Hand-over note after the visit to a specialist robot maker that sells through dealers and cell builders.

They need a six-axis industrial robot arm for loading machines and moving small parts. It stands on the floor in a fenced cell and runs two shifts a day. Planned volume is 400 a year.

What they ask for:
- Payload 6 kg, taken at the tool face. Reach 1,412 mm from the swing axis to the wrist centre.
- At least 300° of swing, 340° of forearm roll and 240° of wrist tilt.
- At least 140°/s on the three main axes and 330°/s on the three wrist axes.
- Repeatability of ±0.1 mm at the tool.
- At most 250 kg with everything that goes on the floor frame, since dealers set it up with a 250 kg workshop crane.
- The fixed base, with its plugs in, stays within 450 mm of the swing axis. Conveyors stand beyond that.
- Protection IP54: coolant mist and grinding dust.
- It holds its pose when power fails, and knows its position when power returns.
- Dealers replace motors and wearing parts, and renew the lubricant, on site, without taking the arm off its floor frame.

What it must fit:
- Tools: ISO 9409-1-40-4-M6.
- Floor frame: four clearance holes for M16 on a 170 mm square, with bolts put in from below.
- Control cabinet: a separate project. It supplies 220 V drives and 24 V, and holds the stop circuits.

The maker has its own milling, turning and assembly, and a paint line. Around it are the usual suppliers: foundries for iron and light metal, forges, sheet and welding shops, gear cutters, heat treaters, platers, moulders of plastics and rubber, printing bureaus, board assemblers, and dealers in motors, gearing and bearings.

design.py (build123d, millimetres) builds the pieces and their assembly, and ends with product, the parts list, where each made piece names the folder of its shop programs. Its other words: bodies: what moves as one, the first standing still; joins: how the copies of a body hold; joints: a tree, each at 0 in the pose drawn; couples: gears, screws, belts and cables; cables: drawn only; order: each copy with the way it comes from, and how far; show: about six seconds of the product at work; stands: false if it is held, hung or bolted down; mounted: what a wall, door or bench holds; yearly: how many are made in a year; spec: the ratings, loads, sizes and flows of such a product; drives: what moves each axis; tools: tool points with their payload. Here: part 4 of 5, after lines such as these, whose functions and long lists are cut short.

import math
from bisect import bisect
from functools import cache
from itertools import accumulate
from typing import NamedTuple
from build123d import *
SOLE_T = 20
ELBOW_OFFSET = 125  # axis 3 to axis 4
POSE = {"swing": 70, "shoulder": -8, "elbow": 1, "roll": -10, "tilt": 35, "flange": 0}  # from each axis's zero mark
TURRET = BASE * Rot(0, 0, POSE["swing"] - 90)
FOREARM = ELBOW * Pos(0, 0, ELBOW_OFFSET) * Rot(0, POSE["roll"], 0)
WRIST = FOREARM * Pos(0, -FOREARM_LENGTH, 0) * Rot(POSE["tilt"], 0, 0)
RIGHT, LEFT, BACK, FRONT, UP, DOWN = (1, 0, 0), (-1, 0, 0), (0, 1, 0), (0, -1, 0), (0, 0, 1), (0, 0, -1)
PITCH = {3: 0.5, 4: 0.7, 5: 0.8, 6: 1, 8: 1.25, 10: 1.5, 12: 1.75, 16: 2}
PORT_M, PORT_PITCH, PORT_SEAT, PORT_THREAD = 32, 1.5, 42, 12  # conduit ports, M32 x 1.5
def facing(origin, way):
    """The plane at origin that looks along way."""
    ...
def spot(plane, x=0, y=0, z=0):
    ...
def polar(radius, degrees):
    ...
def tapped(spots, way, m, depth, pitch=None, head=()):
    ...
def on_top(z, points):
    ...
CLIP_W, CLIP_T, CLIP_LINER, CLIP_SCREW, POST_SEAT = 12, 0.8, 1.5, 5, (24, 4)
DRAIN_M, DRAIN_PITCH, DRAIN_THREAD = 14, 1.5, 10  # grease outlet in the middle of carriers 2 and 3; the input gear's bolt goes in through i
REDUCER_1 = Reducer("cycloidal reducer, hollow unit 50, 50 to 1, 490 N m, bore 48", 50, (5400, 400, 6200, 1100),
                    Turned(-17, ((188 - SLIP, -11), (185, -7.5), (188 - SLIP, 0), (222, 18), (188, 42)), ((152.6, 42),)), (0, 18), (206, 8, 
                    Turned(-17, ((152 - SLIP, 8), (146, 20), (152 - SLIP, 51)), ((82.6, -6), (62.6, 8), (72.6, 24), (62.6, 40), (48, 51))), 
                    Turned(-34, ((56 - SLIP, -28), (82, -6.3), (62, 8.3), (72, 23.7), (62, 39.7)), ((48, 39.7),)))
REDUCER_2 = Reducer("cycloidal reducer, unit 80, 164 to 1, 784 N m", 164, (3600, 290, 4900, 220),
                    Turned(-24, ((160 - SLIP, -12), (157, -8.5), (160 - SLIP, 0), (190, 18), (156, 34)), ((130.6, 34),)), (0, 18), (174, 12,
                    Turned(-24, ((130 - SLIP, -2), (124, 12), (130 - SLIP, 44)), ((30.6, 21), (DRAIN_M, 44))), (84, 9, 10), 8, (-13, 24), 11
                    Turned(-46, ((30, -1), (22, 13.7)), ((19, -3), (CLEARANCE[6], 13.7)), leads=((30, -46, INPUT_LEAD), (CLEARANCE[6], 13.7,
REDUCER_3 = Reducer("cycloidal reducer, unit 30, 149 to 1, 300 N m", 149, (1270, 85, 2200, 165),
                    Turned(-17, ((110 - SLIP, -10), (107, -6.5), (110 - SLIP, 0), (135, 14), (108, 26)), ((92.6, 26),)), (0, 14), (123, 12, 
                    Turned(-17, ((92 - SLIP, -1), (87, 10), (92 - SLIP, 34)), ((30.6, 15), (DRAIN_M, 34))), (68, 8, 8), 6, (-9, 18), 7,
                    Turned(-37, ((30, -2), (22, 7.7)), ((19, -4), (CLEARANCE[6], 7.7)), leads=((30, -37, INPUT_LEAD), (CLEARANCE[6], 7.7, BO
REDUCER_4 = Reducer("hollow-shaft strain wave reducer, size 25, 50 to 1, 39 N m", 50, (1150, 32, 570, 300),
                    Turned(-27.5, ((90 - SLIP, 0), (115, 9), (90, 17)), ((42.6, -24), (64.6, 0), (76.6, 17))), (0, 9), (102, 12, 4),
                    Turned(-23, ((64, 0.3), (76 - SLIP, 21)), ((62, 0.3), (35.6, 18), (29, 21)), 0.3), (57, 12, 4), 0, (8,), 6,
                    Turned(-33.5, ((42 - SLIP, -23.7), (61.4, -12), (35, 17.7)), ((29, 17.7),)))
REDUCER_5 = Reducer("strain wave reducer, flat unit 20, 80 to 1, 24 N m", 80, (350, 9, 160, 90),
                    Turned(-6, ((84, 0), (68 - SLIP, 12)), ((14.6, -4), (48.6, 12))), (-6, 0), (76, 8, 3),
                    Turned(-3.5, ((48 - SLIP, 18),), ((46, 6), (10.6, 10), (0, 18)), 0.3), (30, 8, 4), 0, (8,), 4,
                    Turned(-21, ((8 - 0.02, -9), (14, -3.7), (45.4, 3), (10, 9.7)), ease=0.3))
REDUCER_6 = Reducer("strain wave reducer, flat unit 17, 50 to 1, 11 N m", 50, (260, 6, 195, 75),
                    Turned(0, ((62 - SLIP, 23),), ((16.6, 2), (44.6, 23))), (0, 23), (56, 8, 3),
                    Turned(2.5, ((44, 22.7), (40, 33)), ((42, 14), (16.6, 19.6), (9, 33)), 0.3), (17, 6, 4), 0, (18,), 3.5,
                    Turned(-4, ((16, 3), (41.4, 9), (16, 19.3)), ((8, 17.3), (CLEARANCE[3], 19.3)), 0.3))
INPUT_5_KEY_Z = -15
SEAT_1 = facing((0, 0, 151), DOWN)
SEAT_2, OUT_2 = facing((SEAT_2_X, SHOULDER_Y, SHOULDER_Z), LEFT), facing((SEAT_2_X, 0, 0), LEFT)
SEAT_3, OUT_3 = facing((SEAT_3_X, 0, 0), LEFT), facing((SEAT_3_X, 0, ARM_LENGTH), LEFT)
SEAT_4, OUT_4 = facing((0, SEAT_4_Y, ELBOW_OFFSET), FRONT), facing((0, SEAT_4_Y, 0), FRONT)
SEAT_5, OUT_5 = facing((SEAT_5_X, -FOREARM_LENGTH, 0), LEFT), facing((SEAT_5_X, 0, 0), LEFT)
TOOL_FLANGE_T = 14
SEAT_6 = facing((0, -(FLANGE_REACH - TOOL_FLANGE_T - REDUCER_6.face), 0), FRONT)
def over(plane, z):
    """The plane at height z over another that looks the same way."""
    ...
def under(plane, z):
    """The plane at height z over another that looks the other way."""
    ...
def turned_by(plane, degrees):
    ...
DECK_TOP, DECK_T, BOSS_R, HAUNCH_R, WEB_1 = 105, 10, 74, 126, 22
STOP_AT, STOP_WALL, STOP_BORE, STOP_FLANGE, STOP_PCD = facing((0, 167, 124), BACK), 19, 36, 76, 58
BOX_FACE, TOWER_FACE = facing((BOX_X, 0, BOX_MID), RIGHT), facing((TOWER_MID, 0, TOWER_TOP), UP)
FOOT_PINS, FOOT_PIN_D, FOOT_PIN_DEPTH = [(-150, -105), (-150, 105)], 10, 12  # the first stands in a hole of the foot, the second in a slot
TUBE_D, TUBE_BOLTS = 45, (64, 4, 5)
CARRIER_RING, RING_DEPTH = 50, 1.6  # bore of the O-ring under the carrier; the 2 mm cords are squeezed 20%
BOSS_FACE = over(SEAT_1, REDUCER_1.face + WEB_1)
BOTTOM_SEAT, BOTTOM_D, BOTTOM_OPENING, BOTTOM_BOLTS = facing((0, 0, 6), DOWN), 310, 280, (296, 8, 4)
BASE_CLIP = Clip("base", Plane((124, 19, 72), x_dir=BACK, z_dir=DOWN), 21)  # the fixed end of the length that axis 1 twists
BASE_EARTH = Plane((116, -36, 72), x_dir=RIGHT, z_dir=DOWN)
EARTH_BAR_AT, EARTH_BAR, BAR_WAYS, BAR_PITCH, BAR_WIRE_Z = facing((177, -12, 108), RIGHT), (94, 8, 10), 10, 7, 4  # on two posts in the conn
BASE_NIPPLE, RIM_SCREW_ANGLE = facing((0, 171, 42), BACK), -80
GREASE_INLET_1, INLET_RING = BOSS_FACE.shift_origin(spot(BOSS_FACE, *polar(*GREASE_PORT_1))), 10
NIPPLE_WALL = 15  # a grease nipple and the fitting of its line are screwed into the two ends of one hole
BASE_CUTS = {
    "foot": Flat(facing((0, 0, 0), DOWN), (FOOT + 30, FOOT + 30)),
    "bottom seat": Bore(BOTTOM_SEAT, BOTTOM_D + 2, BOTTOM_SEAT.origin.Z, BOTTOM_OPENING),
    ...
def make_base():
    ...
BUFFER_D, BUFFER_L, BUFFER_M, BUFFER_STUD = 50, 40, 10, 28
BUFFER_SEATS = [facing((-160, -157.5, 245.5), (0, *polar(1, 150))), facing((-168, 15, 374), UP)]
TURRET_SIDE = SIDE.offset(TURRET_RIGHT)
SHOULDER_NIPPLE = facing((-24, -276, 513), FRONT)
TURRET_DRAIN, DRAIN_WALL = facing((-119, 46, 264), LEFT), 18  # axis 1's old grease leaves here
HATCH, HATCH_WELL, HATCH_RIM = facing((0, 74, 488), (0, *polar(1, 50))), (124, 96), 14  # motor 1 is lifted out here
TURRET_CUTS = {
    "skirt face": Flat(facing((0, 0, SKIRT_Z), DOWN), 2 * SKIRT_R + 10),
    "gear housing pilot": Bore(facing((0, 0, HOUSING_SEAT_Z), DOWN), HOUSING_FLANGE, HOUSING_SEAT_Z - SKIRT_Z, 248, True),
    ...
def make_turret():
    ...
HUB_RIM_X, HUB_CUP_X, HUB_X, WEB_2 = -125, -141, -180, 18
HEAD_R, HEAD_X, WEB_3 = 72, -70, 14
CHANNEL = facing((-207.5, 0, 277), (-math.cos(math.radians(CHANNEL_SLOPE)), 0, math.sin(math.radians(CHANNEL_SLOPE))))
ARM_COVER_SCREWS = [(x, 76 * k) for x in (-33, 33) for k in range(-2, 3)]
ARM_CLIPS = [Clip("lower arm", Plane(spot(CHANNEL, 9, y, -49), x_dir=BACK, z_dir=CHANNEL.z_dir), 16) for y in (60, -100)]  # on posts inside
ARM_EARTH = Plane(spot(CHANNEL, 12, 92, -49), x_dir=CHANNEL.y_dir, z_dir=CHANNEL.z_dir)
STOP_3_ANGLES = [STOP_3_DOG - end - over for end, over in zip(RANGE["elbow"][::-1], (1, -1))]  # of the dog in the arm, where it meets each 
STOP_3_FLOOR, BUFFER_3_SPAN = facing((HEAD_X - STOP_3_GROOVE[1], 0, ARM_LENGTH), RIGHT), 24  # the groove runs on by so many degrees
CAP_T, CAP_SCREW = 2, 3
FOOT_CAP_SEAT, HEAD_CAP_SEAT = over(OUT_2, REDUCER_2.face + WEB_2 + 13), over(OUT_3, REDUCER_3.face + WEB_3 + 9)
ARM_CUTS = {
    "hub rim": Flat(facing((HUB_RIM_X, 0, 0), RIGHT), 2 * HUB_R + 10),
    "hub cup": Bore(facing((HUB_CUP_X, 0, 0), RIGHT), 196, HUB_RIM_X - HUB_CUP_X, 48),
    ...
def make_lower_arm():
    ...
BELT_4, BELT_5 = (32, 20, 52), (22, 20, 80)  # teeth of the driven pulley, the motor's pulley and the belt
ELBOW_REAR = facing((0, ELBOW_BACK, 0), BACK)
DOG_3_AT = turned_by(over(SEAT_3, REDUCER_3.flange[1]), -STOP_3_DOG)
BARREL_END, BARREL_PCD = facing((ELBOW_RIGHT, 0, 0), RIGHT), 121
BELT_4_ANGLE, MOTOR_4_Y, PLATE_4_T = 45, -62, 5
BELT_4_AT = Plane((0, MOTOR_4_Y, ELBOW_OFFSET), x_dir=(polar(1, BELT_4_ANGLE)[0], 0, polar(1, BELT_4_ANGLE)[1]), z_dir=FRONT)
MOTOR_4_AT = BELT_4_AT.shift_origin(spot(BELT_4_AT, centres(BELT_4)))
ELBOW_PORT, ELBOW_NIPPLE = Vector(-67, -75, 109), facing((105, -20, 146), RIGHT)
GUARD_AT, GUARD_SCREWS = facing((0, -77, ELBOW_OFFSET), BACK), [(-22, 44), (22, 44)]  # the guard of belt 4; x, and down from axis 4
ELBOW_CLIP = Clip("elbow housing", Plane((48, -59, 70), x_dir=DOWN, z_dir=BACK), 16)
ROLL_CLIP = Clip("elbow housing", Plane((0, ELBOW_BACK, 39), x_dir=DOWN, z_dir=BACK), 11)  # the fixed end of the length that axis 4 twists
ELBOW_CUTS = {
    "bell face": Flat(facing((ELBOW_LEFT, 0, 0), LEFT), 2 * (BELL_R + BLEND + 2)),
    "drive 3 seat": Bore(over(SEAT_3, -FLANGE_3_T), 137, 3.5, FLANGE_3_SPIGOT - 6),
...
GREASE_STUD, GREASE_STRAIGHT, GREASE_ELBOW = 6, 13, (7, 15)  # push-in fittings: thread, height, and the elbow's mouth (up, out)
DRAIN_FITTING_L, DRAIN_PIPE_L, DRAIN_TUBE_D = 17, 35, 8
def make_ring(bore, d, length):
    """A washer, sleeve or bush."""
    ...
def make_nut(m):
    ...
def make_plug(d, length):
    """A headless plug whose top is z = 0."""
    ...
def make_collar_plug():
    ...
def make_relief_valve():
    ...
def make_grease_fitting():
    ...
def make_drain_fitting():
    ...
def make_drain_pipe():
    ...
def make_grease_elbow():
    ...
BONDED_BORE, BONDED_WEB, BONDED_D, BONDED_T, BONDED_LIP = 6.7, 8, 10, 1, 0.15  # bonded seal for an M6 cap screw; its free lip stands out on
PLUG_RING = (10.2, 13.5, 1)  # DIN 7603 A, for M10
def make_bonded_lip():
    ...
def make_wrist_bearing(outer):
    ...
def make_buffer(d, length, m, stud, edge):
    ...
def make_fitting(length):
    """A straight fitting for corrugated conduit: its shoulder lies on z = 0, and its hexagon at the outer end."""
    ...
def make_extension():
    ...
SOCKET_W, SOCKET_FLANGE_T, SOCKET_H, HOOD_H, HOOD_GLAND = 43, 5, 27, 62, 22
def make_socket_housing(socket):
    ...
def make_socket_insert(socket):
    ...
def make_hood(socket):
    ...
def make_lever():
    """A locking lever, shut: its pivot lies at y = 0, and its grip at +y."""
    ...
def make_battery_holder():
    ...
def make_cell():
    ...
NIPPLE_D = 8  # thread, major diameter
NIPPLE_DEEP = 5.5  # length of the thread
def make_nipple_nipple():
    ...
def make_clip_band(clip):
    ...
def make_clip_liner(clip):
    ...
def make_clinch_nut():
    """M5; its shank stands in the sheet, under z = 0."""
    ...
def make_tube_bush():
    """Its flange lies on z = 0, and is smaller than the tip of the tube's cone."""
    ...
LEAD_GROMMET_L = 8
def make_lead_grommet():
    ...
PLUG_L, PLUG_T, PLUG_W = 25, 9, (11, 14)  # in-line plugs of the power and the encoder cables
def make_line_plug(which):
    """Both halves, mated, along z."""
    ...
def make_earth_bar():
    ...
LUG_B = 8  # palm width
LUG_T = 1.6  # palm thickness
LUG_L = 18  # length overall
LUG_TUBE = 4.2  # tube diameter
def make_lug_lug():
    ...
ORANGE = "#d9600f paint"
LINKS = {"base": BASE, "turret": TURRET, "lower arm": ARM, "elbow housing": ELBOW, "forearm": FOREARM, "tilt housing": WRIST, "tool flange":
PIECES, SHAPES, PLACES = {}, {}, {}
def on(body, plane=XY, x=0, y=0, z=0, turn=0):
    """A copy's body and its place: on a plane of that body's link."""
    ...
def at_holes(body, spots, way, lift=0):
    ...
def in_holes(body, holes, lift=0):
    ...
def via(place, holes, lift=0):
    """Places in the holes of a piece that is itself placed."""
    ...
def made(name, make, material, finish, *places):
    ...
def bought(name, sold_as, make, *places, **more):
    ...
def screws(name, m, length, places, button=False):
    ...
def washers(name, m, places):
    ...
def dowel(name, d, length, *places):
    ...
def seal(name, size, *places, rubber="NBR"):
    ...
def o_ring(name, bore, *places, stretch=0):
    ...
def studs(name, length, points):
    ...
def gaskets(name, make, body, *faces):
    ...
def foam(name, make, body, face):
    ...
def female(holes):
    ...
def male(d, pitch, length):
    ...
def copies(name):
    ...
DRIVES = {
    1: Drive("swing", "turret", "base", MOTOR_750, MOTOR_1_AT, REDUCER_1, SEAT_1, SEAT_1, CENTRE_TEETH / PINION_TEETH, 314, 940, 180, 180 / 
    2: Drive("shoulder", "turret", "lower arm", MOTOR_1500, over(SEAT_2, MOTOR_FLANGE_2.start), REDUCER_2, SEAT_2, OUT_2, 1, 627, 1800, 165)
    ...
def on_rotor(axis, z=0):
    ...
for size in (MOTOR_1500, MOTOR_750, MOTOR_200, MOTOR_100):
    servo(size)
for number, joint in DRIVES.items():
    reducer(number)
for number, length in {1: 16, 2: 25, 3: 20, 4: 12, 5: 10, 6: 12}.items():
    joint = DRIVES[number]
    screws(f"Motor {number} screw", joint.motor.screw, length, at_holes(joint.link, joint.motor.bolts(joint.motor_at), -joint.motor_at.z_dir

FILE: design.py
for number, length in {1: 35, 2: 80, 3: 65, 4: 20, 5: 12}.items():
    joint = DRIVES[number]
    way, z = (-1, joint.reducer.flange[0]) if number == 5 else (1, joint.reducer.flange[1])
    spots = [at for at in joint.reducer.case_spots(joint.seat, z) if number != 3 or (at - spot(DOG_3_AT, REDUCER_3.bolts[0] / 2)).length < 1]  # the others of axis 3 go through the dog
    screws(f"Reducer {number} screw", joint.reducer.bolts[2], length, at_holes(joint.link, spots, joint.seat.z_dir * way))
for number, (web, length) in {1: (WEB_1, 40), 2: (WEB_2, 35), 3: (WEB_3, 30), 4: (8, 16), 5: (4.5 + WASHER[4][2], 12), 6: (TOOL_FLANGE_T - TOOL_RECESS, 10)}.items():
    joint = DRIVES[number]
    screws(f"Output {number} screw", joint.reducer.output_bolts[2], length, at_holes(joint.moves, joint.reducer.output_spots(joint.out, joint.reducer.face + web), joint.out.z_dir))
washers("Output 5 washer", 4, at_holes("tilt housing", REDUCER_5.output_spots(OUT_5, REDUCER_5.face + 4.5), LEFT))
SEALED_BOLTS = (2, 3)  # on these axes the input gear's bolt stands in the grease. It is tightened to 8 N m on a bonded seal, which shuts the way along the keyway to the motor
for number, length in {2: 30, 3: 25, 6: 8}.items():  # each draws its reducer's input against the shoulder of the motor's shaft
    joint = DRIVES[number]
    screws(f"Input {number} screw", joint.motor.end_screw, length, [on(f"rotor {number}", joint.seat, z=joint.reducer.input.end + BONDED_T * (number in SEALED_BOLTS))])
BOLT_SEAL, BOLT_SEAL_AT = f"bonded seal for cap screws M6, {BONDED_BORE} x {BONDED_D} x {BONDED_T}, nitrile", [on(f"rotor {k}", DRIVES[k].seat, z=DRIVES[k].reducer.input.end) for k in SEALED_BOLTS]
bought("Bonded seal ring", BOLT_SEAL, lambda: make_ring(BONDED_WEB, BONDED_D, BONDED_T), *BOLT_SEAL_AT, material="steel", finish="zinc steel")
bought("Bonded seal lip", BOLT_SEAL, make_bonded_lip, *BOLT_SEAL_AT, material="rubber NBR", finish="black rubber")

# base
PANEL, LID, LID_INSIDE = over(BOX_FACE, GASKET_GAP + PANEL_T), over(TOWER_FACE, FOAM_GAP + BATTERY_LID.thickness), under(TOWER_FACE, FOAM_GAP)
BOARD_AT = LID_INSIDE.shift_origin(spot(TOWER_FACE, 0, BOARD_Y, FOAM_GAP)).offset(SPACER_L)
HOLDER_AT = LID_INSIDE.shift_origin(spot(TOWER_FACE, 0, HOLDER_Y, FOAM_GAP))
made("Sole plate", make_sole_plate, "mild steel S235", "black paint", on("base", z=-SOLE_T))
made("Base", make_base, "cast iron", ORANGE, on("base"))
made("Cable tube", make_cable_tube, "steel C45", "blackened steel", on("base", under(BOSS_FACE, 0)))
made("Connector plate", make_connector_plate, "mild steel S235", ORANGE, on("base", BOX_FACE, z=GASKET_GAP))
made("Battery lid", make_battery_lid, "aluminium 5052-H32", "black paint", on("base", TOWER_FACE, z=FOAM_GAP))
made("Rating plate", make_rating_plate, "aluminium 5052-H32", "aluminium", on("base", LID))
made("Bottom cover", make_bottom_cover, "aluminium 5052-H32", "aluminium", on("base", BOTTOM_SEAT, z=GASKET_GAP))
gaskets("Bottom gasket", make_bottom_gasket, "base", BOTTOM_SEAT)
gaskets("Panel gasket", make_panel_gasket, "base", BOX_FACE)
foam("Lid gasket", make_lid_gasket, "base", TOWER_FACE)
made("Encoder board", make_encoder_board, "FR4", "green plastic", on("base", BOARD_AT))
screws("Foot bolt", 16, 40, in_holes("base", BASE_CUTS["foot bolts"]))
dowel("Foot pin", FOOT_PIN_D, 20, *at_holes("base", on_top(0, FOOT_PINS), DOWN, -10))
screws("Tube screw", 5, 16, in_holes("base", BASE_CUTS["tube screws"], -CABLE_TUBE.start))
o_ring("Tube O-ring", TUBE_D, on("base", BASE_CUTS["tube ring"].at, z=RING_DEPTH / 2))
o_ring("Carrier O-ring", CARRIER_RING, on("base", BASE_CUTS["carrier ring"].at, z=RING_DEPTH / 2))
screws("Earth screw", 6, 8, in_holes("base", BASE_CUTS["earth screw"]))
screws("Rim screw", 4, 6, in_holes("base", BASE_CUTS["rim screw"]), True)
made("Stop dog", make_stop_dog, "steel C45", "zinc steel", on("base", STOP_AT))
screws("Stop screw", 10, 30, in_holes("base", BASE_CUTS["stop screws"], STOP_DOG.end))
bought("Tube bush", "flanged bush 34 x 38 x 16, flange 41, polyamide", make_tube_bush, on("base", BOSS_FACE, z=-CABLE_TUBE.start), on("base", under(BOSS_FACE, 0), z=CABLE_TUBE.end),
       material="PA6", finish="white plastic")
screws("Bottom screw", BOTTOM_BOLTS[2], 8, in_holes("base", BASE_CUTS["bottom screws"], GASKET_GAP + BOTTOM_COVER.thickness), True)
screws("Plate screw", 5, 12, in_holes("base", BASE_CUTS["plate screws"], GASKET_GAP + PANEL_T))
screws("Lid screw", 4, 16, in_holes("base", BASE_CUTS["lid screws"], FOAM_GAP + BATTERY_LID.thickness), True)


def connector(socket):
    at, shell, size = on("base", PANEL, socket.y), {"material": "aluminium", "finish": "#8c8f84 paint"}, socket.length / POWER_SOCKET.length
    bought(f"{socket.label} housing", socket.name, lambda: make_socket_housing(socket), at, **shell, grams=round(130 * size))
    bought(f"{socket.label} insert", socket.name, lambda: make_socket_insert(socket), at, material="PC V0", finish="light grey plastic", grams=round(70 * size))
    bought(f"{socket.label} hood", socket.name, lambda: make_hood(socket), on("base", PANEL, socket.y, z=SOCKET_H), **shell, grams=round(260 * size))
    bought(f"{socket.label} lever", socket.name, make_lever, *[on("base", PANEL, socket.y, side * socket.pivot, turn=90 - 90 * side) for side in (1, -1)], material="PA6-GF30", finish="black plastic")


for kind in SOCKETS:
    connector(kind)
screws("Connector screw", 4, 10, [on("base", PANEL, *p, SOCKET_FLANGE_T) for p in PANEL_SCREWS])
bought("Board spacer", "spacer sleeve 3.2 x 6 x 6, nickel-plated brass", lambda: make_ring(3.2, 6, SPACER_L), *[on("base", TOWER_FACE, *p, FOAM_GAP - SPACER_L) for p in BOARD_STUDS], material="brass", finish="nickel")
studs("Board stud", 16, BOARD_STUDS)
studs("Holder stud", 10, BATTERY_STUDS)
bought("Lid nut", "ISO4032 M3", lambda: make_nut(3), *[on("base", BOARD_AT, *p, BOARD_T) for p in BOARD_HOLES], *[on("base", HOLDER_AT, *p, 2, 30) for p in HOLDER_SCREWS])
bought("Battery holder", "battery holder 1 x AA with ears and leads", make_battery_holder, on("base", HOLDER_AT), material="PP", finish="black plastic", grams=6)
bought("Battery", "primary lithium thionyl chloride cell ER14505, 3.6 V, 2.4 Ah", make_cell, on("base", facing(spot(HOLDER_AT, y=25.25, z=9), BACK)), material="steel", finish="purple plastic", grams=18)

# turret
GEAR_AT = on("input 1", under(SEAT_1, REDUCER_1.input.outside[0][1]))
FLANGE_2_AT, FLANGE_3_AT = on("turret", SEAT_2), on("elbow housing", SEAT_3)
SHOULDER_COVER_AT = on("turret", TURRET_SIDE, z=GASKET_GAP)
made("Turret", make_turret, "ductile iron", ORANGE, on("turret"))
made("Gear housing", make_gear_housing, "ductile iron", "grey paint", on("turret"))
made("Centre gear", make_centre_gear, "case-hardening steel 16MnCr5", "ground steel", GEAR_AT)
made("Pinion", make_pinion, "case-hardening steel 16MnCr5", "ground steel", on_rotor(1))
made("Pinion washer", make_pinion_washer, "steel DC01", "zinc steel", on_rotor(1, PINION.end))
made("Motor flange 2", make_motor_flange_2, "aluminium 6061-T6", "aluminium", FLANGE_2_AT)
made("Shoulder cover", make_shoulder_cover, "aluminium A356", ORANGE, SHOULDER_COVER_AT)
gaskets("Shoulder gasket", make_shoulder_gasket, "turret", TURRET_SIDE)
screws("Gear screw", 5, 20, via(GEAR_AT, CENTRE_GEAR_CUTS["sleeve screws"]))
screws("Pinion screw", 6, 16, [on_rotor(1, PINION.end + PINION_WASHER.thickness)], True)
screws("Housing screw", 8, 25, in_holes("turret", GEAR_HOUSING_CUTS["turret screws"]))
made("Hatch cover", make_hatch_cover, "aluminium 5052-H32", ORANGE, on("turret", HATCH, z=FOAM_GAP))
foam("Hatch gasket", make_hatch_gasket, "turret", HATCH)
screws("Hatch screw", 4, 14, in_holes("turret", TURRET_CUTS["hatch screws"], FOAM_GAP + HATCH_COVER.thickness), True)
bought("Gasket sleeve", "spacer sleeve 4.3 x 7 x 2, stainless steel", lambda: make_ring(4.3, FOAM_STOP, FOAM_GAP),
       *in_holes("base", BASE_CUTS["lid screws"]), *in_holes("turret", TURRET_CUTS["hatch screws"]), material="stainless steel 303", finish="stainless steel")
made("Harness bracket", make_harness_bracket, "steel DC01", "zinc steel", on("turret", BRACKET_AT))
bought("Bracket nut", "CLINCH M5", make_clinch_nut, on("turret", under(SWING_CLIP.at, -BRACKET_T)), finish="zinc steel")
screws("Bracket screw", 5, 12, in_holes("turret", GEAR_HOUSING_CUTS["bracket screws"], BRACKET_T))
seal("Tube seal", TUBE_SEAL, on("turret", facing((0, 0, HOUSING_TOP), DOWN)))
o_ring("Motor 1 O-ring", MOTOR_1_RING, on("turret", GEAR_HOUSING_CUTS["motor pilot"].at, z=RING_DEPTH / 2))
seal("Input seal", INPUT_SEAL, *[on(body, seat, z=shape.inside[1][1] - INPUT_SEAL[2]) for body, seat, shape in (("turret", SEAT_2, MOTOR_FLANGE_2), ("elbow housing", SEAT_3, MOTOR_FLANGE_3))],
     rubber="FKM")  # these two run at the motors' speed
# Each cycloidal reducer has a nipple and an outlet plug outside, on opposite sides of its discs. The plug is taken out first, and the new grease drives the old out there.
# Reducer 1 is fed from below, through the base, and spills from the roof of the gear housing; reducers 2 and 3 are fed through their motor flange, and spill through their carrier
# Reducer 1's plug is a relief valve, so warm grease never presses on motor 1's seal with more than 0.1 bar
INLETS = via(FLANGE_2_AT, MOTOR_FLANGE_2_CUTS["grease inlet"]) + via(FLANGE_3_AT, MOTOR_FLANGE_3_CUTS["grease inlet"])
NIPPLES = [("turret", SHOULDER_NIPPLE, RIGHT), ("elbow housing", ELBOW_NIPPLE, DOWN)]  # with the way in which the line leaves
GREASE_ELBOWS = [on(body, Plane(spot(at, z=-NIPPLE_WALL - 1), x_dir=way, z_dir=-at.z_dir)) for body, at, way in NIPPLES]
FEED_1 = [on("base", under(BASE_NIPPLE, -NIPPLE_WALL - 1)), on("base", GREASE_INLET_1)]
SPILL_1 = [on("turret", HOUSING_DRAIN), on("turret", under(TURRET_DRAIN, -DRAIN_WALL - 1))]
DRAIN_PIPES = [over(OUT_2, REDUCER_2.face), over(OUT_3, REDUCER_3.face)]
PUSH_IN = {"material": "brass", "finish": "nickel", "threads": male(8, 1, GREASE_STUD)}
bought("Grease nipple", "grease nipple M8x1, DIN 71412 A, straight", make_nipple_nipple, *[on(body, at) for body, at, _ in NIPPLES], on("base", BASE_NIPPLE),
       material="steel", finish="zinc steel", threads=male(NIPPLE_D, 1, NIPPLE_DEEP))
bought("Grease elbow", "swivelling push-in elbow for lubrication lines, M8x1 taper, 4 mm tube", make_grease_elbow, *GREASE_ELBOWS, **PUSH_IN)
bought("Grease fitting", "straight push-in fitting for lubrication lines, M8x1 taper, 4 mm tube", make_grease_fitting, *INLETS, *FEED_1, **PUSH_IN)
o_ring("Inlet O-ring", INLET_RING, on("base", BASE_CUTS["grease ring"].at, z=RING_DEPTH / 2))
bought("Drain fitting", "straight push-in fitting, M10x1 taper, 8 mm tube", make_drain_fitting, *SPILL_1, **PUSH_IN | {"threads": male(10, 1, GREASE_STUD + 1)})
bought("Drain pipe", "reducing thread extension M14x1.5 to M10x1, 35 long, brass", make_drain_pipe, *[on("lower arm", at) for at in DRAIN_PIPES], material="brass", finish="nickel",
       threads=male(DRAIN_M, DRAIN_PITCH, DRAIN_THREAD) + female(tapped([Vector(0, 0, DRAIN_PIPE_L)], UP, 10, 11, 1)))
bought("Sealing ring", "flat sealing ring DIN 7603 10 x 13.5 x 1, copper, for M10", lambda: make_ring(*PLUG_RING), *[on("lower arm", at, z=DRAIN_PIPE_L) for at in DRAIN_PIPES],
       material="copper, annealed", finish="copper")
bought("Grease plug", "screw plug DIN908 M10x1, steel, hexagon socket 5", make_collar_plug, *[on("lower arm", at, z=DRAIN_PIPE_L + PLUG_RING[2]) for at in DRAIN_PIPES],
       material="steel", finish="zinc steel", threads=male(10, 1, 8))
bought("Relief valve", "pressure relief vent for grease, M10x1, opens at 0.07 bar", make_relief_valve, on("turret", TURRET_DRAIN), material="steel", finish="zinc steel", threads=male(10, 1, 8))
screws("Shoulder cover screw", 5, 20, via(SHOULDER_COVER_AT, SHOULDER_COVER_CUTS["screws"]))
bought("Buffer", "polyurethane stop buffer 50 x 40, 95 Shore A, on a steel plate with stud M10", lambda: make_buffer(BUFFER_D - 0.4, BUFFER_L, BUFFER_M, BUFFER_STUD, 6), *[on("turret", seat) for seat in BUFFER_SEATS],
       material="polyurethane rubber", finish="black rubber", grams=150, threads=male(BUFFER_M, PITCH[BUFFER_M], BUFFER_STUD))
bought("Lifting plug", "ISO4026 M12x10", lambda: make_plug(12, 10), *in_holes("turret", TURRET_CUTS["lifting thread"]), finish="blackened steel")
screws("Blanking screw", 8, 10, in_holes("turret", TURRET_CUTS["bracket threads"]))

# lower arm
ARM_COVER_AT = over(CHANNEL, GASKET_GAP)
made("Lower arm", make_lower_arm, "ductile iron", ORANGE, on("lower arm"))
made("Arm cover", make_arm_cover, "aluminium 5052-H32", ORANGE, on("lower arm", ARM_COVER_AT))
gaskets("Arm gasket", make_arm_gasket, "lower arm", CHANNEL)
made("Foot cap", make_foot_cap, "aluminium 5052-H32", ORANGE, on("lower arm", FOOT_CAP_SEAT))
made("Head cap", make_head_cap, "aluminium 5052-H32", ORANGE, on("lower arm", HEAD_CAP_SEAT))
made("Zero mark", make_zero_mark, "stainless steel 303", "stainless steel",
     *[on(body, facing(cuts[name].spots[0], cuts[name].way), turn=90 * (name == "zero mark 1")) for body, cuts, name in (
         ("turret", TURRET_CUTS, "zero mark 1"), ("lower arm", ARM_CUTS, "zero mark 2"), ("lower arm", ARM_CUTS, "zero mark 3"), ("tilt housing", TILT_CUTS, "zero mark 5"))])
made("Elbow buffer", make_elbow_buffer, "aluminium 5052-H32", "aluminium", on("lower arm", under(turned_by(STOP_3_FLOOR, STOP_3_ANGLES[0]), ELBOW_BUFFER.thickness)),
     on("lower arm", STOP_3_FLOOR, turn=STOP_3_ANGLES[1]))
screws("Arm cover screw", 4, 10, [on("lower arm", ARM_COVER_AT, *p, ARM_COVER_SHEET.thickness) for p in ARM_COVER_SCREWS], True)
EARTHS = [("lower arm", ARM_EARTH), ("base", BASE_EARTH)]
bought("Earth terminal", "bare ring terminal 2.5 mm2, M4", make_lug_lug, *[on(*earth) for earth in EARTHS], material="copper", finish="tin", grams=1)
screws("Arm earth screw", 4, 8, in_holes("lower arm", ARM_CUTS["earth screw"], LUG_T))
screws("Base earth screw", 4, 8, in_holes("base", BASE_CUTS["inner earth screw"], LUG_T))
bought("Earth bar", "earth terminal bar, brass, 10 ways of 0.5 to 10 mm2, with clamping screws", make_earth_bar, on("base", EARTH_BAR_AT), material="brass", finish="brass")
screws("Earth bar screw", 4, 20, in_holes("base", BASE_CUTS["earth bar screws"], EARTH_BAR[2]))
screws("Cap screw", CAP_SCREW, 8, in_holes("lower arm", ARM_CUTS["foot cap screws"], CAP_T) + in_holes("lower arm", ARM_CUTS["head cap screws"], CAP_T), True)
NYLON = {"material": "PA6", "finish": "black plastic", "threads": male(PORT_M, PORT_PITCH, PORT_THREAD)}
bought("Conduit fitting", "swivelling conduit fitting M32x1.5 for corrugated conduit NW23", lambda: make_fitting(FITTING_L),
       *in_holes("turret", TURRET_CUTS["conduit port"]), *in_holes("elbow housing", ELBOW_CUTS["conduit port"], EXTENSION_L), **NYLON)
bought("Conduit gland", "short conduit gland M32x1.5 for corrugated conduit NW23", lambda: make_fitting(GLAND_L),
       *in_holes("lower arm", ARM_CUTS["lower port"]), *in_holes("lower arm", ARM_CUTS["upper port"]), **NYLON)
bought("Port extension", "thread extension M32x1.5, nickel-plated brass", make_extension, *in_holes("elbow housing", ELBOW_CUTS["conduit port"]), material="brass", finish="nickel",
       threads=male(PORT_M, PORT_PITCH, PORT_THREAD) + female(tapped([Vector(0, 0, EXTENSION_L)], UP, PORT_M, PORT_THREAD + 2, PORT_PITCH)))

# elbow
PULLEY_4_AT = on("input 4", under(SEAT_4, REDUCER_4.input.start))
ELBOW_COVER_AT, BARREL_COVER_AT = on("elbow housing", ELBOW_REAR, z=GASKET_GAP), on("elbow housing", BARREL_END, z=GASKET_GAP)
BELT = {"material": "rubber", "finish": "black rubber"}
made("Elbow housing", make_elbow_housing, "aluminium A356", ORANGE, on("elbow housing"))

made("Motor flange 3", make_motor_flange_3, "aluminium 6061-T6", "aluminium", FLANGE_3_AT)
made("Elbow dog", make_elbow_dog, "alloy steel 42CrMo4", "blackened steel", on("elbow housing", DOG_3_AT))
screws("Elbow dog screw", REDUCER_3.bolts[2], 75, [on("elbow housing", DOG_3_AT, at.X, at.Y, DOG_3_T) for at in DOG_3_CUTS["screws"].spots])
made("Barrel cover", make_barrel_cover, "aluminium A356", ORANGE, BARREL_COVER_AT)
made("Elbow cover", make_elbow_cover, "aluminium A356", ORANGE, ELBOW_COVER_AT)
gaskets("Barrel gasket", make_barrel_gasket, "elbow housing", BARREL_END)
gaskets("Elbow gasket", make_elbow_gasket, "elbow housing", ELBOW_REAR)
made("Motor plate 4", make_motor_plate_4, "mild steel S235", "zinc steel", on("elbow housing", MOTOR_4_AT))
made("Pulley 4", make_pulley_4, "aluminium 6061-T6", "aluminium", PULLEY_4_AT)
made("Motor pulley 4", make_motor_pulley_4, "aluminium 6061-T6", "aluminium", on_rotor(4))
made("Belt washer 4", make_belt_washer_4, "steel DC01", "zinc steel", on_rotor(4, MOTOR_PULLEY_4.end))
bought("Belt 4", "timing belt round-tooth 5 mm, 9 wide, endless, 260 long, 52 teeth", lambda: make_belt(BELT_4), on("elbow housing", BELT_4_AT, z=MOTOR_PULLEY_4.end - 5.5), grams=11, **BELT)
screws("Pulley 4 screw", 3, 20, via(PULLEY_4_AT, PULLEY_4_CUTS["screws"]))
screws("Shaft 4 screw", 5, 12, [on_rotor(4, MOTOR_PULLEY_4.end + BELT_WASHER_4.thickness)])
washers("Plate 4 washer", 5, in_holes("elbow housing", ELBOW_CUTS["motor plate screws"], PLATE_4_T))
screws("Plate 4 screw", 5, 16, in_holes("elbow housing", ELBOW_CUTS["motor plate screws"], PLATE_4_T + WASHER[5][2]))
made("Belt guard", make_belt_guard, "aluminium 5052-H32", "aluminium", on("elbow housing", Plane(spot(GUARD_AT, -GUARD_SIDE, 0, BELT_GUARD.t), x_dir=DOWN, z_dir=RIGHT)))
screws("Guard screw", 4, 10, in_holes("elbow housing", ELBOW_CUTS["guard screws"], BELT_GUARD.t))
screws("Barrel cover screw", 4, 16, via(BARREL_COVER_AT, BARREL_COVER_CUTS["screws"]))
screws("Elbow cover screw", 4, 16, via(ELBOW_COVER_AT, ELBOW_COVER_CUTS["screws"]))
bought("Gauge plug", "screw plug DIN908 M10x1, steel, hexagon socket 5", make_collar_plug, *in_holes("elbow housing", ELBOW_CUTS["gauge port"]), material="steel", finish="zinc steel", threads=male(10, 1, 8))

# forearm and wrist
HUB_AT, JOURNAL_AT, NOSE_AT = on("forearm", OUT_4), on("forearm", CHEEKS[1]), on("tilt housing", SEAT_6)
PULLEY_5_AT, LEAD_AXIS = under(SEAT_5, REDUCER_5.input.outside[0][1]), facing((0, 0, 0), LEFT)
FORK_COVERS = [on("forearm", cheek, z=GASKET_GAP) for cheek in CHEEKS]
SHAFT_ENDS_5 = [(on("input 5", PULLEY_5_AT, z=PULLEY_5.end + z), on_rotor(5, MOTOR_PULLEY_5.end + z)) for z in (0, BELT_WASHER_5.thickness)]
made("Forearm hub", make_forearm_hub, "aluminium 6061-T6", ORANGE, HUB_AT)
made("Wrist tube", make_wrist_tube, "aluminium 6061-T6", "aluminium", HUB_AT)
made("Forearm", make_forearm, "aluminium A356", ORANGE, on("forearm"))
made("Fork cover", make_fork_cover, "aluminium A356", ORANGE, *FORK_COVERS)
gaskets("Fork gasket", make_fork_gasket, "forearm", *CHEEKS)
made("Motor plate 5", make_motor_plate_5, "mild steel S235", "zinc steel", on("forearm", MOTOR_5_AT))
made("Pulley 5", make_pulley_5, "aluminium 6061-T6", "aluminium", on("input 5", PULLEY_5_AT))
made("Motor pulley 5", make_motor_pulley_5, "aluminium 6061-T6", "aluminium", on_rotor(5))
made("Belt washer 5", make_belt_washer_5, "steel DC01", "zinc steel", *SHAFT_ENDS_5[0])
made("Wrist journal", make_wrist_journal, "steel C45", "blackened steel", JOURNAL_AT)
made("Lead guide", make_lead_guide, "phenolic laminate", "brown plastic", on("tilt housing", LEAD_AXIS))
made("Lead cup", make_lead_cup, "PA12", "white plastic", JOURNAL_AT)
made("Cup lid", make_cup_lid, "acetal (POM)", "white plastic", on("forearm", CHEEKS[1], z=CUP_H))
screws("Cup screw", 3, 25, in_holes("forearm", FOREARM_CUTS["cup screws"], CUP_H + CUP_LID.thickness))
bought("Lead grommet", "slit cable grommet 22 x 8 for flat cable of 8 x 2.5, elastomer", make_lead_grommet, on("tilt housing", LEAD_AXIS, z=LEAD_GUIDE.inside[0][1]), material="rubber", finish="black rubber")
made("Tilt housing", make_tilt_housing, "aluminium A356", ORANGE, on("tilt housing"))
made("Motor flange 6", make_motor_flange_6, "aluminium 6061-T6", "aluminium", NOSE_AT)
made("Nose ring", make_nose_ring, "aluminium 6061-T6", ORANGE, NOSE_AT)
made("Tool flange", make_tool_flange, "steel C45", "#5f9a2c paint", on("tool flange", SEAT_6, z=REDUCER_6.face))
bought("Belt 5", "timing belt round-tooth 5 mm, 9 wide, endless, 400 long, 80 teeth", lambda: make_belt(BELT_5), on("forearm", BELT_5_AT, z=MOTOR_PULLEY_5.end - 5.25), grams=14, **BELT)
bought("Reducer 5 key", PIECES["Servo 100 W key"]["bought"], SHAPES["Servo 100 W key"], on("input 5", SEAT_5, z=INPUT_5_KEY_Z), material="steel C45", finish="bright steel")
for ring, body in (("outer", "tilt housing"), ("inner", "forearm")):
    bought(f"Wrist bearing {ring} ring", "deep groove ball bearing 61808-2RS, 40 x 52 x 7", lambda ring=ring: make_wrist_bearing(ring == "outer"),
           (body, on("tilt housing", under(TILT_LEFT, 0))[1]), material="bearing steel", finish="ground steel", grams=17)
seal("Nose seal", NOSE_SEAL, on("tilt housing", under(SEAT_6, REDUCER_6.case.end + NOSE_SEAL[2])))
dowel("Root dowel", ROOT_DOWEL, 16, *via(HUB_AT, FOREARM_HUB_CUTS["dowel"], -8))
washers("Root washer", 6, via(HUB_AT, FOREARM_HUB_CUTS["forearm screws"], ROOT_T))
screws("Root screw", 6, 30, via(HUB_AT, FOREARM_HUB_CUTS["forearm screws"], ROOT_T + WASHER[6][2]))
screws("Shaft 5 screw", 3, 8, SHAFT_ENDS_5[1])
washers("Plate 5 washer", 4, in_holes("forearm", FOREARM_CUTS["motor plate screws"], PLATE_5_T))
screws("Plate 5 screw", 4, 12, in_holes("forearm", FOREARM_CUTS["motor plate screws"], PLATE_5_T + WASHER[4][2]))
screws("Journal screw", 4, 12, via(JOURNAL_AT, JOURNAL_CUTS["screws"]))
screws("Nose screw", 3, 45, via(NOSE_AT, NOSE_RING_CUTS["screws"]))
screws("Pad screw", 4, 6, in_holes("tilt housing", TILT_CUTS["pad thread"]), True)
screws("Fork cover screw", 4, 16, [place for side in FORK_COVERS for place in via(side, FORK_COVER_CUTS["screws"])])
screws("Fork nose screw", 3, 16, [place for side in FORK_COVERS for place in via(side, FORK_COVER_CUTS["nose screw"])])


# ---------------------------------------------------------------- harness
T, A, E, F, W = "turret", "lower arm", "elbow housing", "forearm", "tilt housing"
POWER_D, ENCODER_D = {1: 7, 2: 8, 3: 7, 4: 5, 5: 5, 6: 5}, 4.5
# Each clip's liner is smaller than its bundle, and so grips it: thirteen cables pack into 21.9 through axis 1, eight into 16.5 in the arm, and four into 11.5 through axis 4
# Where each axis's power and encoder cable lies in these bundles, and the lower arm's earth wire
SWING_LAY = {1: ((3.7, 6.4), (5.8, -6.5)), 2: ((6.9, -0.4), (1.8, -8.5)), 3: ((-3.6, -6.5), (-1.2, 3.5)),
             4: ((-2, 8.2), (-6.2, 6.1)), 5: ((-8.3, 1.8), (-8.2, -3)), 6: ((-3.7, -0.5), (1.6, -3.6)), "earth": (0.4, 0.1)}
ARM_LAY = {3: ((0, 0), polar(5.8, 36)), 4: (polar(6, 84), polar(5.8, 132)), 5: (polar(6, 180), polar(5.8, 228)), 6: (polar(6, 276), polar(5.8, 324)), "earth": polar(6.3, 0)}
WRIST_LAY = {(5, 0): (-2.3, 2.3), (5, 1): (-2.45, -2.45), (6, 0): (2.3, -2.3), (6, 1): (2.45, 2.45)}
EARTH_D, EARTH_CORE_D, EARTH_COLOUR = 3, 2, "#9acd32 rubber"
CLIPS = [BASE_CLIP, SWING_CLIP, *ARM_CLIPS, ELBOW_CLIP, ROLL_CLIP, FOREARM_CLIP, TILT_CLIP]


def beside(clip, x, y, z):
    """A plane that looks along a clip's bundle, so far from its middle."""
    return Plane(spot(clip.at, *(clip.centre + Vector(x, y, z))), x_dir=clip.at.x_dir, z_dir=clip.at.y_dir)


# The wrist's cables part at keyed, latched plugs: under the elbow's cover, so that belt 4 or the forearm can be changed, and under the left fork cover, at the motors' own leads
ELBOW_PLUGS = {key: beside(ROLL_CLIP, math.copysign(8, x), -43, 0.5 - math.copysign(5, y)) for key, (x, y) in WRIST_LAY.items()}
MOTOR_PLUGS = {(axis, which): beside(FOREARM_CLIP, *at, 10 * which - 3) for axis, at in ((5, (-39, -3)), (6, (2.5, 35))) for which in (0, 1)}
for kind, (label, poles) in enumerate((("Power", "6 poles, 5 A 600 V"), ("Encoder", "8 poles, 5 A 600 V"))):
    bought(f"{label} plug", f"wire-to-wire plug and receptacle, 3 mm pitch, {poles}, keyed and latched", lambda kind=kind: make_line_plug(kind),
           *[on(link, plugs[axis, kind]) for link, plugs in ((E, ELBOW_PLUGS), (F, MOTOR_PLUGS)) for axis in (5, 6)], material="PA6 V0", finish="black plastic", grams=3)
for label in dict.fromkeys(clip.label for clip in CLIPS):
    alike = [clip for clip in CLIPS if clip.label == label]
    size = f"flat cable of {alike[0].d + alike[0].flat} x {alike[0].d}" if alike[0].flat else f"a bundle of {alike[0].d}"
    sold_as = f"cushioned cable clamp with long legs, for {size}, steel band 12 x 0.8, M5"
    bought(f"{label} band", sold_as, lambda clip=alike[0]: make_clip_band(clip), *[on(clip.link, clip.at) for clip in alike], material="steel", finish="zinc steel")
    bought(f"{label} liner", sold_as, lambda clip=alike[0]: make_clip_liner(clip), *[on(clip.link, clip.at) for clip in alike], material="rubber", finish="black rubber")
screws("Clip screw", CLIP_SCREW, 10, [on(clip.link, clip.at, z=2 * CLIP_T) for clip in CLIPS])


class Station(NamedTuple):
    """A point of a cable's way and its direction there, both in the room. side: where the x of a bundle's lay points, if that is set here."""
    link: str
    at: Vector
    way: Vector
    side: Vector = None


def station(link, at, way, frame=None, side=None):
    frame = frame or LINKS[link]
    way, side = (v and (frame * Pos(*Vector(v).normalized())).position - frame.position for v in (tuple(way), side and tuple(side)))
    return Station(link, (frame * Pos(*at)).position, way, side)


def at_port(link, holes, height, sense=1):
    return station(link, holes.spots[0] + Vector(holes.way) * height, Vector(holes.way) * sense)


def through(clip, sense=1, **more):
    return [station(clip.link, beside(clip, 0, end * sense * CLIP_W / 2, 0).origin, clip.at.y_dir * sense, **more) for end in (-1, 1)]


def plug_ends(link, at, sense=1):
    return [station(link, spot(at, z=end * sense * PLUG_L / 2), at.z_dir * sense) for end in (-1, 1)]


def at_socket(axis, which, way):
    """Where a cable that runs along way enters a motor's power (0) or encoder (1) plug."""
    drive = DRIVES[axis]
    motor, way = drive.motor, Vector(way).normalized()
    half = (0.11 * motor.square, motor.socket / 2, 0.275 * motor.lengths[2]) if which and motor.socket > 1 else (0.14 * motor.square, motor.socket / 2, 0.1 * motor.lengths[0])
    depth = sum(h * abs(way.dot(side)) for h, side in zip(half, (drive.motor_at.x_dir, drive.motor_at.y_dir, drive.motor_at.z_dir)))
    return station(drive.link, spot(drive.motor_at, *motor.lead(which)) - way * depth, way)


def strand(trunk, lay):
    """The stations of one cable of a bundle, which keeps its side through each bend."""
    out, side = [], trunk[0].side
    for before, here in zip([trunk[0], *trunk], trunk):
        chord = (here.at - before.at).normalized() if here is not before else here.way
        for a, b in ((before.way, chord), (chord, here.way)):
            side -= (a + b) * (side.dot(b) / (1 + a.dot(b)))
        side = side if here.side is None else here.side
        out.append(here._replace(at=here.at + side * lay[0] + here.way.cross(side) * lay[1]))
    return out


def cable(d, stations, finish="black rubber"):
    return {"d": d, "finish": finish, "through": [[s.link, [round(v, 2) for v in s.at], [round(v, 4) for v in s.way]] for s in stations]}


# Both conduits loop backward, 620 and 680 long, so that they keep a radius of 75 or more over the whole range of their joint
LOWER_CONDUIT = [at_port(T, TURRET_CUTS["conduit port"], FITTING_L), station(T, (-263, 26, 340), (-0.35, 1, 0.05)), station(T, (-300, 138, 370), (-0.1, 1, 0.9)),
                 station(T, (-263, 165, 478), (0.55, -0.55, 1)), station(A, (-232, 55, 515), (-0.05, -1, -0.35), TURRET), at_port(A, ARM_CUTS["lower port"], GLAND_L, -1)]
UPPER_CONDUIT = [at_port(A, ARM_CUTS["upper port"], GLAND_L), station(A, (-222, 216, 541), (-0.55, 1, 0.85)), station(A, (-263, 230, 648), (-0.05, -0.55, 1)),
                 station(A, (-230, 135, 700), (0.35, -1, -0.2)), station(A, (-216, -13, 663), (0.35, -1, 0.15)), at_port(E, ELBOW_CUTS["conduit port"], EXTENSION_L + FITTING_L, -1)]
# The cables are rated for 360 degrees of twist a metre, and are laid without twist at each axis's zero. Between their clips axis 1 has 0.53 m of them (320 degrees a metre), and axis 4 0.68 m (290)
UP_AXIS_1 = [*through(BASE_CLIP, -1, side=FRONT), station("base", (40, 0, 28), LEFT), station("base", (0, 0, 68), UP),
             station("base", (0, 0, 218), UP, side=(*polar(1, POSE["swing"] / 2 - 90), 0)), *through(SWING_CLIP, -1, side=RIGHT)]
INTO_THE_ARM = [station(T, (-32, -19, SWING_CLIP_Z + 43), (-1, -0.6, 0)), station(T, (-63, -40, SWING_CLIP_Z), DOWN), station(T, (-66, -42, 400), DOWN),
                station(T, (-70, -58, 295), (-0.1, -0.15, -1)), station(T, (-140, -72, 246), (-1, -0.1, 0.2)),
                at_port(T, TURRET_CUTS["conduit port"], -PORT_THREAD), *LOWER_CONDUIT, at_port(A, ARM_CUTS["lower port"], -PORT_THREAD, -1), station(A, (-168, 5, 128), (0.1, -0.6, 1))]
UP_THE_ARM = [*INTO_THE_ARM, *through(ARM_CLIPS[0], -1), *through(ARM_CLIPS[1], -1), station(A, (-146, 6, 428), (0, 0.6, 1)), at_port(A, ARM_CUTS["upper port"], -PORT_THREAD), *UPPER_CONDUIT,
              at_port(E, ELBOW_CUTS["conduit port"], -PORT_THREAD + 4, -1), station(E, (-27, -57, 107), (0.8, 0.6, -0.2)), *through(ELBOW_CLIP, -1)]
ALONG_AXIS_4 = [*through(ROLL_CLIP, side=DOWN), station(E, (-38, 72, 88), (0, -0.6, 1)), station(E, (0, 0, ELBOW_OFFSET), FRONT), station(F, (0, -66, 0), FRONT), station(F, (0, -175, 0), FRONT),
                station(F, (-30, -462, -14), FRONT, side=DOWN), station(F, (-48, -487, -16), (-1, -0.35, -0.1)), *through(FOREARM_CLIP, side=DOWN)]

LID_LOOP = [station("base", (222, -14, 116), (-0.5, 0.8, -0.5), side=(0.85, 0.53, 0)), station("base", (200, 38, 108), BACK), station("base", (200, 66, 80), DOWN),
            station("base", (198, 38, 54), FRONT)]  # it lets the lid be lifted and laid beside the tower


def spiral():
    """Motor 6's flat leads from the clip in the forearm, round the cup, through the drum's slot, and with one fold down through the grommet."""
    high, outer, inner = (CUP_FLOOR + CUP_H) / 2, CUP_LANE, DRUM_D / 2 + LEAD_SLOT / 2
    wrap, steps, slot = 720 + LEAD_ANGLE - 90 - POSE["tilt"], 10, LEAD_GUIDE_CUTS["slot"].at.origin
    cup, drum = FOREARM * CHEEKS[1].location, WRIST * LEAD_AXIS.location
    turns = [station(F if k < steps else W, (*polar(outer + (inner - outer) * k / steps, 90 + wrap * k / steps), high), (*polar(1, 183 + wrap * k / steps), 0), cup, UP) for k in range(steps + 1)]
    inward = [station(W, slot + Vector(*polar(LEAD_BEND, LEAD_ANGLE + by), high - CUP_FLOOR), (*polar(1, LEAD_ANGLE + by + 90), 0), drum, UP) for by in (70, 135)]
    grommet = [station(W, (0, 0, LEAD_GUIDE.inside[0][1] + z), DOWN, drum, LEFT) for z in (LEAD_GROMMET_L, 0)]
    return [*through(TILT_CLIP, side=DOWN), station(F, (24, outer, high), LEFT, cup, UP), *turns, *inward, *grommet]


def flat_lead(which, plug):
    """The cores of motor 6's power (0) or encoder (1) lead, side by side."""
    trunk = [plug._replace(side=station(F, DOWN, DOWN).way), *spiral(), at_socket(6, which, RIGHT)._replace(side=station(W, UP, UP).way)]
    lays = [((k - (LEAD_CORES - 1) / 2) * LEAD_T, LEAD_T * (0.5 - which)) for k in range(LEAD_CORES)]
    return [[strand(trunk, (x, 0))[0], *strand(trunk, (x, y))[1:-1], strand(trunk, (x, 0))[-1]] for x, y in lays]


def branch(axis, which):
    """From the bundle to the motor."""
    return {
        1: [station(T, (32, 8 - 14 * which, SWING_CLIP_Z + 33), (1, 0.1, 0)), station(T, (59 - 3 * which, 14, SWING_CLIP_Z - 4), (-0.1, 0.1, -1)), at_socket(1, which, BACK)],
        2: [station(T, (22 + 8 * which, -32, SWING_CLIP_Z + 33), (0.4 + 0.5 * which, -1, -0.2)), station(T, (38 + 50 * which, -85, 438), (0.1 + 0.7 * which, -1, -0.8)), at_socket(2, which, FRONT)],
        3: [station(E, (84, -16, 80 - 6 * which), (0, 1, -0.4)), *([station(E, (90, 45, 34), (0.2, 0.2, -1)), at_socket(3, 1, RIGHT)] if which else [station(E, (76, 44, 44), (-0.1, 0.3, -1)), at_socket(3, 0, DOWN)])],
        4: [*([station(E, (80, -4, 92), (-0.1, 1, 0.3))] if which else [station(E, (72, -28, 96), (0, 1, 0.6)), station(E, (53, -12, 113), (-1, 0, 0.6))]), at_socket(4, which, BELT_4_AT.y_dir)],
        5: [station(E, (88, -10, 82 + 6 * which), BACK), station(E, (82, 58, 64 + 4 * which), (-0.1, 1, -0.2))],
        6: [station(E, (94, -10, 82 + 6 * which), BACK), station(E, (86, 58, 54 + 4 * which), (-0.1, 1, -0.2))],
    }[axis]


def to_the_wrist(axis, which):
    """Where a wrist motor's cable enters the elbow's plug, its stations from plug to plug, and where the motor's own lead begins."""
    first, second = plug_ends(E, ELBOW_PLUGS[axis, which]), plug_ends(F, MOTOR_PLUGS[axis, which], 1 if axis == 6 else -1)
    x = MOTOR_PLUGS[axis, which].origin.X
    about = [station(F, (x, -542, 1), UP)] * (axis == 5)
    return first[0], [first[1], *strand(ALONG_AXIS_4, WRIST_LAY[axis, which]), *about, second[0]], second[1]


def own_lead(axis, which, plug, d, finish):
    if axis == 6:
        return [cable(LEAD_T, core, finish) for core in flat_lead(which, plug)]
    return [cable(d, [plug, station(F, (-48, -482 + 2 * which, 16 - 3 * which), (1, 0.3, -0.1)), station(F, (-13 - 5 * which, -459 - 8 * which, 7), (1, 0, -0.2)), at_socket(5, which, FRONT)], finish)]


def on_board(x, y, sense=1):
    return station("base", spot(BOARD_AT, x, y, BOARD_T + SOCKET_TOP), (0, 0, -sense))


def behind(socket, x=0, y=0):
    return station("base", spot(PANEL, socket.y + x, y, -8), LEFT)


def into_terminal(link, at):
    return station(link, spot(at, LUG_L - LUG_B / 2, 0, LUG_TUBE / 2), -at.x_dir)


def hose(d, first, second, height, *between):
    """A line from the mouth of one straight fitting to that of another."""
    return cable(d, [station(first[0], (0, 0, height), UP, first[1]), *between, station(second[0], (0, 0, height), DOWN, second[1])], "white plastic")


def from_the_bar(way):
    """A wire leaves its own way of the earth bar, downward."""
    return station("base", spot(EARTH_BAR_AT, (way - (BAR_WAYS - 1) / 2) * BAR_PITCH, 0, BAR_WIRE_Z), DOWN)


def backward(stations):
    return [here._replace(way=-here.way) for here in stations[::-1]]


def earthing():
    """One conductor in each way of the bar: the connector's earth, the base, six motors, the lower arm, and the encoder cables' screens."""
    wires = [cable(EARTH_D, [from_the_bar(0), station("base", (212, -44, 88), RIGHT), *backward([behind(POWER_SOCKET, 0, 24)])], EARTH_COLOUR),
             cable(EARTH_D, [from_the_bar(1), into_terminal(*EARTHS[1])], EARTH_COLOUR)]
    for way, axis in enumerate((2, 1, 4, 3, 6, 5), 2):  # each core goes on inside its motor's cable
        wires.append(cable(EARTH_CORE_D, [from_the_bar(way), *strand(UP_AXIS_1, SWING_LAY[axis][0])[:2]], EARTH_COLOUR))
    to_the_arm = [*strand(UP_AXIS_1, SWING_LAY["earth"]), *strand(UP_AXIS_1[-1:] + INTO_THE_ARM, ARM_LAY["earth"])[1:]]
    return [*wires, cable(EARTH_D, [from_the_bar(8), *to_the_arm, into_terminal(*EARTHS[0])], EARTH_COLOUR),
            cable(EARTH_CORE_D, [from_the_bar(9), *backward([on_board(*SCREEN_SOCKET), *LID_LOOP])], EARTH_COLOUR)]


def harness():
    cables = [cable(CONDUIT_D, conduit, "black plastic") for conduit in (LOWER_CONDUIT, UPPER_CONDUIT)]
    for axis, socket in zip(DRIVES, ENCODER_SOCKETS):
        power = [behind(POWER_SOCKET, 12 * (axis % 2) - 6, 12 * ((axis - 1) // 2) - 12)]
        encoder = [on_board(*socket), *strand(LID_LOOP, polar(4.7, 60 * axis))]
        for which, (d, start, finish) in enumerate(((POWER_D[axis], power, "orange rubber"), (ENCODER_D, encoder, "green rubber"))):
            in_the_arm = strand(UP_AXIS_1[-1:] + UP_THE_ARM, ARM_LAY[axis][which])[1:] if axis > 2 else []
            run = [*start, *strand(UP_AXIS_1, SWING_LAY[axis][which]), *in_the_arm, *branch(axis, which)]
            if axis > 4:
                plug, between, beyond = to_the_wrist(axis, which)
                cables += [cable(d, [*run, plug], finish), cable(d, between, finish), *own_lead(axis, which, beyond, d, finish)]
            else:
                cables.append(cable(d, run, finish))
    cables += earthing()
    for (body, elbow), (_, inlet), way in zip(GREASE_ELBOWS, INLETS, (station(T, (12, -238, 497), (0, 0.6, -1)), station(E, (52, -4, 52), (-1, 0.1, -0.5)))):
        ends = station(body, (GREASE_ELBOW[1], 0, GREASE_ELBOW[0]), RIGHT, elbow), station(body, (0, 0, GREASE_STRAIGHT), DOWN, inlet)
        cables.append(cable(4, [ends[0], way, ends[1]], "white plastic"))
    cables += [hose(4, *FEED_1, GREASE_STRAIGHT, station("base", (-14, 68, 42), (-0.2, -1, 0))), hose(DRAIN_TUBE_D, *SPILL_1, DRAIN_FITTING_L)]
    cables.append(cable(7, [behind(CONTROL_SOCKET), station("base", (232, 0, 70), FRONT), station("base", (240, -56, 130), UP), on_board(*SIGNAL_SOCKET, -1)], "grey rubber"))
    for side, colour in ((1, "red"), (-1, "black")):  # the battery's leads
        cables.append(cable(1.4, [station("base", spot(HOLDER_AT, 7 * side, HOLDER[1] / 2 - 4, HOLDER[2]), DOWN), station("base", spot(HOLDER_AT, 4 * side, HOLDER[1] / 2 + 2, 22), (-0.5 * side, -1, 0)),
                                  on_board(BATTERY_SOCKET[0] + side, BATTERY_SOCKET[1], -1)], f"{colour} rubber"))
    for socket in SOCKETS:  # to the cabinet
        gland = spot(PANEL, socket.y, 0, SOCKET_H + HOOD_H + HOOD_GLAND)
        cables.append(cable(socket.cable, [station("base", gland, RIGHT), station("base", (gland.X + 190, socket.y - 20, socket.cable / 2 - SOLE_T), (1, -0.2, 0))]))
    return cables


if __name__ == "__main__":
    assembly = Compound(children=[
        *copies("Sole plate"),  # Sole plate
        *copies("Base"),  # Base
        *copies("Cable tube"),  # Cable tube
        *copies("Connector plate"),  # Connector plate
        *copies("Battery lid"),  # Battery lid
        *copies("Rating plate"),  # Rating plate
        *copies("Bottom cover"),  # Bottom cover
        *copies("Bottom gasket"),  # Bottom gasket
        *copies("Panel gasket"),  # Panel gasket
        *copies("Lid gasket"),  # Lid gasket
        *copies("Encoder board"),  # Encoder board
        *copies("Turret"),  # Turret
        *copies("Gear housing"),  # Gear housing
        *copies("Centre gear"),  # Centre gear
        *copies("Pinion"),  # Pinion
        *copies("Pinion washer"),  # Pinion washer
        *copies("Motor flange 2"),  # Motor flange 2
        *copies("Shoulder cover"),  # Shoulder cover
        *copies("Shoulder gasket"),  # Shoulder gasket
        *copies("Stop dog"),  # Stop dog
        *copies("Hatch cover"),  # Hatch cover
        *copies("Hatch gasket"),  # Hatch gasket
        *copies("Lower arm"),  # Lower arm
        *copies("Arm cover"),  # Arm cover
        *copies("Arm gasket"),  # Arm gasket
        *copies("Foot cap"),  # Foot cap
        *copies("Head cap"),  # Head cap
        *copies("Harness bracket"),  # Harness bracket
        *copies("Zero mark"),  # Zero mark
        *copies("Elbow housing"),  # Elbow housing
        *copies("Motor flange 3"),  # Motor flange 3
        *copies("Elbow dog"),  # Elbow dog
        *copies("Barrel cover"),  # Barrel cover
        *copies("Elbow cover"),  # Elbow cover
        *copies("Barrel gasket"),  # Barrel gasket
        *copies("Elbow gasket"),  # Elbow gasket
        *copies("Motor plate 4"),  # Motor plate 4
        *copies("Pulley 4"),  # Pulley 4
        *copies("Motor pulley 4"),  # Motor pulley 4
        *copies("Belt washer 4"),  # Belt washer 4
        *copies("Belt guard"),  # Belt guard
        *copies("Forearm hub"),  # Forearm hub
        *copies("Wrist tube"),  # Wrist tube
        *copies("Forearm"),  # Forearm
        *copies("Fork cover"),  # Fork cover
        *copies("Fork gasket"),  # Fork gasket
        *copies("Motor plate 5"),  # Motor plate 5
        *copies("Pulley 5"),  # Pulley 5
        *copies("Motor pulley 5"),  # Motor pulley 5
        *copies("Belt washer 5"),  # Belt washer 5
        *copies("Wrist journal"),  # Wrist journal
        *copies("Lead guide"),  # Lead guide
        *copies("Lead cup"),  # Lead cup
        *copies("Cup lid"),  # Cup lid
        *copies("Tilt housing"),  # Tilt housing
        *copies("Motor flange 6"),  # Motor flange 6
        *copies("Nose ring"),  # Nose ring
        *copies("Tool flange"),  # Tool flange
        *copies("Servo 1500 W frame"),  # Servo 1500 W frame
        *copies("Servo 1500 W stator"),  # Servo 1500 W stator
        *copies("Servo 1500 W rotor"),  # Servo 1500 W rotor
        *copies("Servo 1500 W bearing"),  # Servo 1500 W bearing
        *copies("Servo 1500 W brake"),  # Servo 1500 W brake
        *copies("Servo 1500 W encoder"),  # Servo 1500 W encoder
        *copies("Servo 1500 W key"),  # Servo 1500 W key
        *copies("Servo 750 W frame"),  # Servo 750 W frame
        *copies("Servo 750 W stator"),  # Servo 750 W stator
        *copies("Servo 750 W rotor"),  # Servo 750 W rotor
        *copies("Servo 750 W bearing"),  # Servo 750 W bearing
        *copies("Servo 750 W brake"),  # Servo 750 W brake
        *copies("Servo 750 W encoder"),  # Servo 750 W encoder
        *copies("Servo 750 W seal"),  # Servo 750 W seal
        *copies("Servo 750 W key"),  # Servo 750 W key
        *copies("Servo 200 W frame"),  # Servo 200 W frame
        *copies("Servo 200 W stator"),  # Servo 200 W stator
        *copies("Servo 200 W rotor"),  # Servo 200 W rotor
        *copies("Servo 200 W bearing"),  # Servo 200 W bearing
        *copies("Servo 200 W brake"),  # Servo 200 W brake
        *copies("Servo 200 W encoder"),  # Servo 200 W encoder
        *copies("Servo 200 W key"),  # Servo 200 W key
        *copies("Servo 100 W frame"),  # Servo 100 W frame
        *copies("Servo 100 W stator"),  # Servo 100 W stator
        *copies("Servo 100 W rotor"),  # Servo 100 W rotor
        *copies("Servo 100 W bearing"),  # Servo 100 W bearing
        *copies("Servo 100 W brake"),  # Servo 100 W brake
        *copies("Servo 100 W encoder"),  # Servo 100 W encoder
        *copies("Servo 100 W key"),  # Servo 100 W key
        *copies("Reducer 1 case"),  # Reducer 1 case
        *copies("Reducer 1 bearing"),  # Reducer 1 bearing
        *copies("Reducer 1 output"),  # Reducer 1 output
        *copies("Reducer 1 input"),  # Reducer 1 input
        *copies("Reducer 1 O-ring"),  # Reducer 1 O-ring
        *copies("Reducer 1 dowel"),  # Reducer 1 dowel
        *copies("Reducer 2 case"),  # Reducer 2 case
        *copies("Reducer 2 bearing"),  # Reducer 2 bearing
        *copies("Reducer 2 output"),  # Reducer 2 output
        *copies("Reducer 2 input"),  # Reducer 2 input
        *copies("Reducer 2 O-ring"),  # Reducer 2 O-ring
        *copies("Reducer 2 dowel"),  # Reducer 2 dowel
        *copies("Reducer 3 case"),  # Reducer 3 case
        *copies("Reducer 3 bearing"),  # Reducer 3 bearing
        *copies("Reducer 3 output"),  # Reducer 3 output
        *copies("Reducer 3 input"),  # Reducer 3 input
        *copies("Reducer 3 O-ring"),  # Reducer 3 O-ring
        *copies("Reducer 3 dowel"),  # Reducer 3 dowel
        *copies("Reducer 4 case"),  # Reducer 4 case
        *copies("Reducer 4 bearing"),  # Reducer 4 bearing
        *copies("Reducer 4 output"),  # Reducer 4 output
        *copies("Reducer 4 input"),  # Reducer 4 input
        *copies("Reducer 5 case"),  # Reducer 5 case
        *copies("Reducer 5 bearing"),  # Reducer 5 bearing
        *copies("Reducer 5 output"),  # Reducer 5 output
        *copies("Reducer 5 input"),  # Reducer 5 input
        *copies("Reducer 6 case"),  # Reducer 6 case
        *copies("Reducer 6 bearing"),  # Reducer 6 bearing
        *copies("Reducer 6 output"),  # Reducer 6 output
        *copies("Reducer 6 input"),  # Reducer 6 input
        *copies("Motor 1 screw"),  # Motor 1 screw
        *copies("Motor 2 screw"),  # Motor 2 screw
        *copies("Motor 3 screw"),  # Motor 3 screw
        *copies("Motor 4 screw"),  # Motor 4 screw
        *copies("Motor 5 screw"),  # Motor 5 screw
        *copies("Motor 6 screw"),  # Motor 6 screw
        *copies("Reducer 1 screw"),  # Reducer 1 screw
        *copies("Reducer 2 screw"),  # Reducer 2 screw
        *copies("Reducer 3 screw"),  # Reducer 3 screw
        *copies("Reducer 4 screw"),  # Reducer 4 screw
        *copies("Reducer 5 screw"),  # Reducer 5 screw
        *copies("Output 1 screw"),  # Output 1 screw
        *copies("Output 2 screw"),  # Output 2 screw
        *copies("Output 3 screw"),  # Output 3 screw
        *copies("Output 4 screw"),  # Output 4 screw
        *copies("Output 5 screw"),  # Output 5 screw
        *copies("Output 6 screw"),  # Output 6 screw
        *copies("Output 5 washer"),  # Output 5 washer
        *copies("Input 2 screw"),  # Input 2 screw
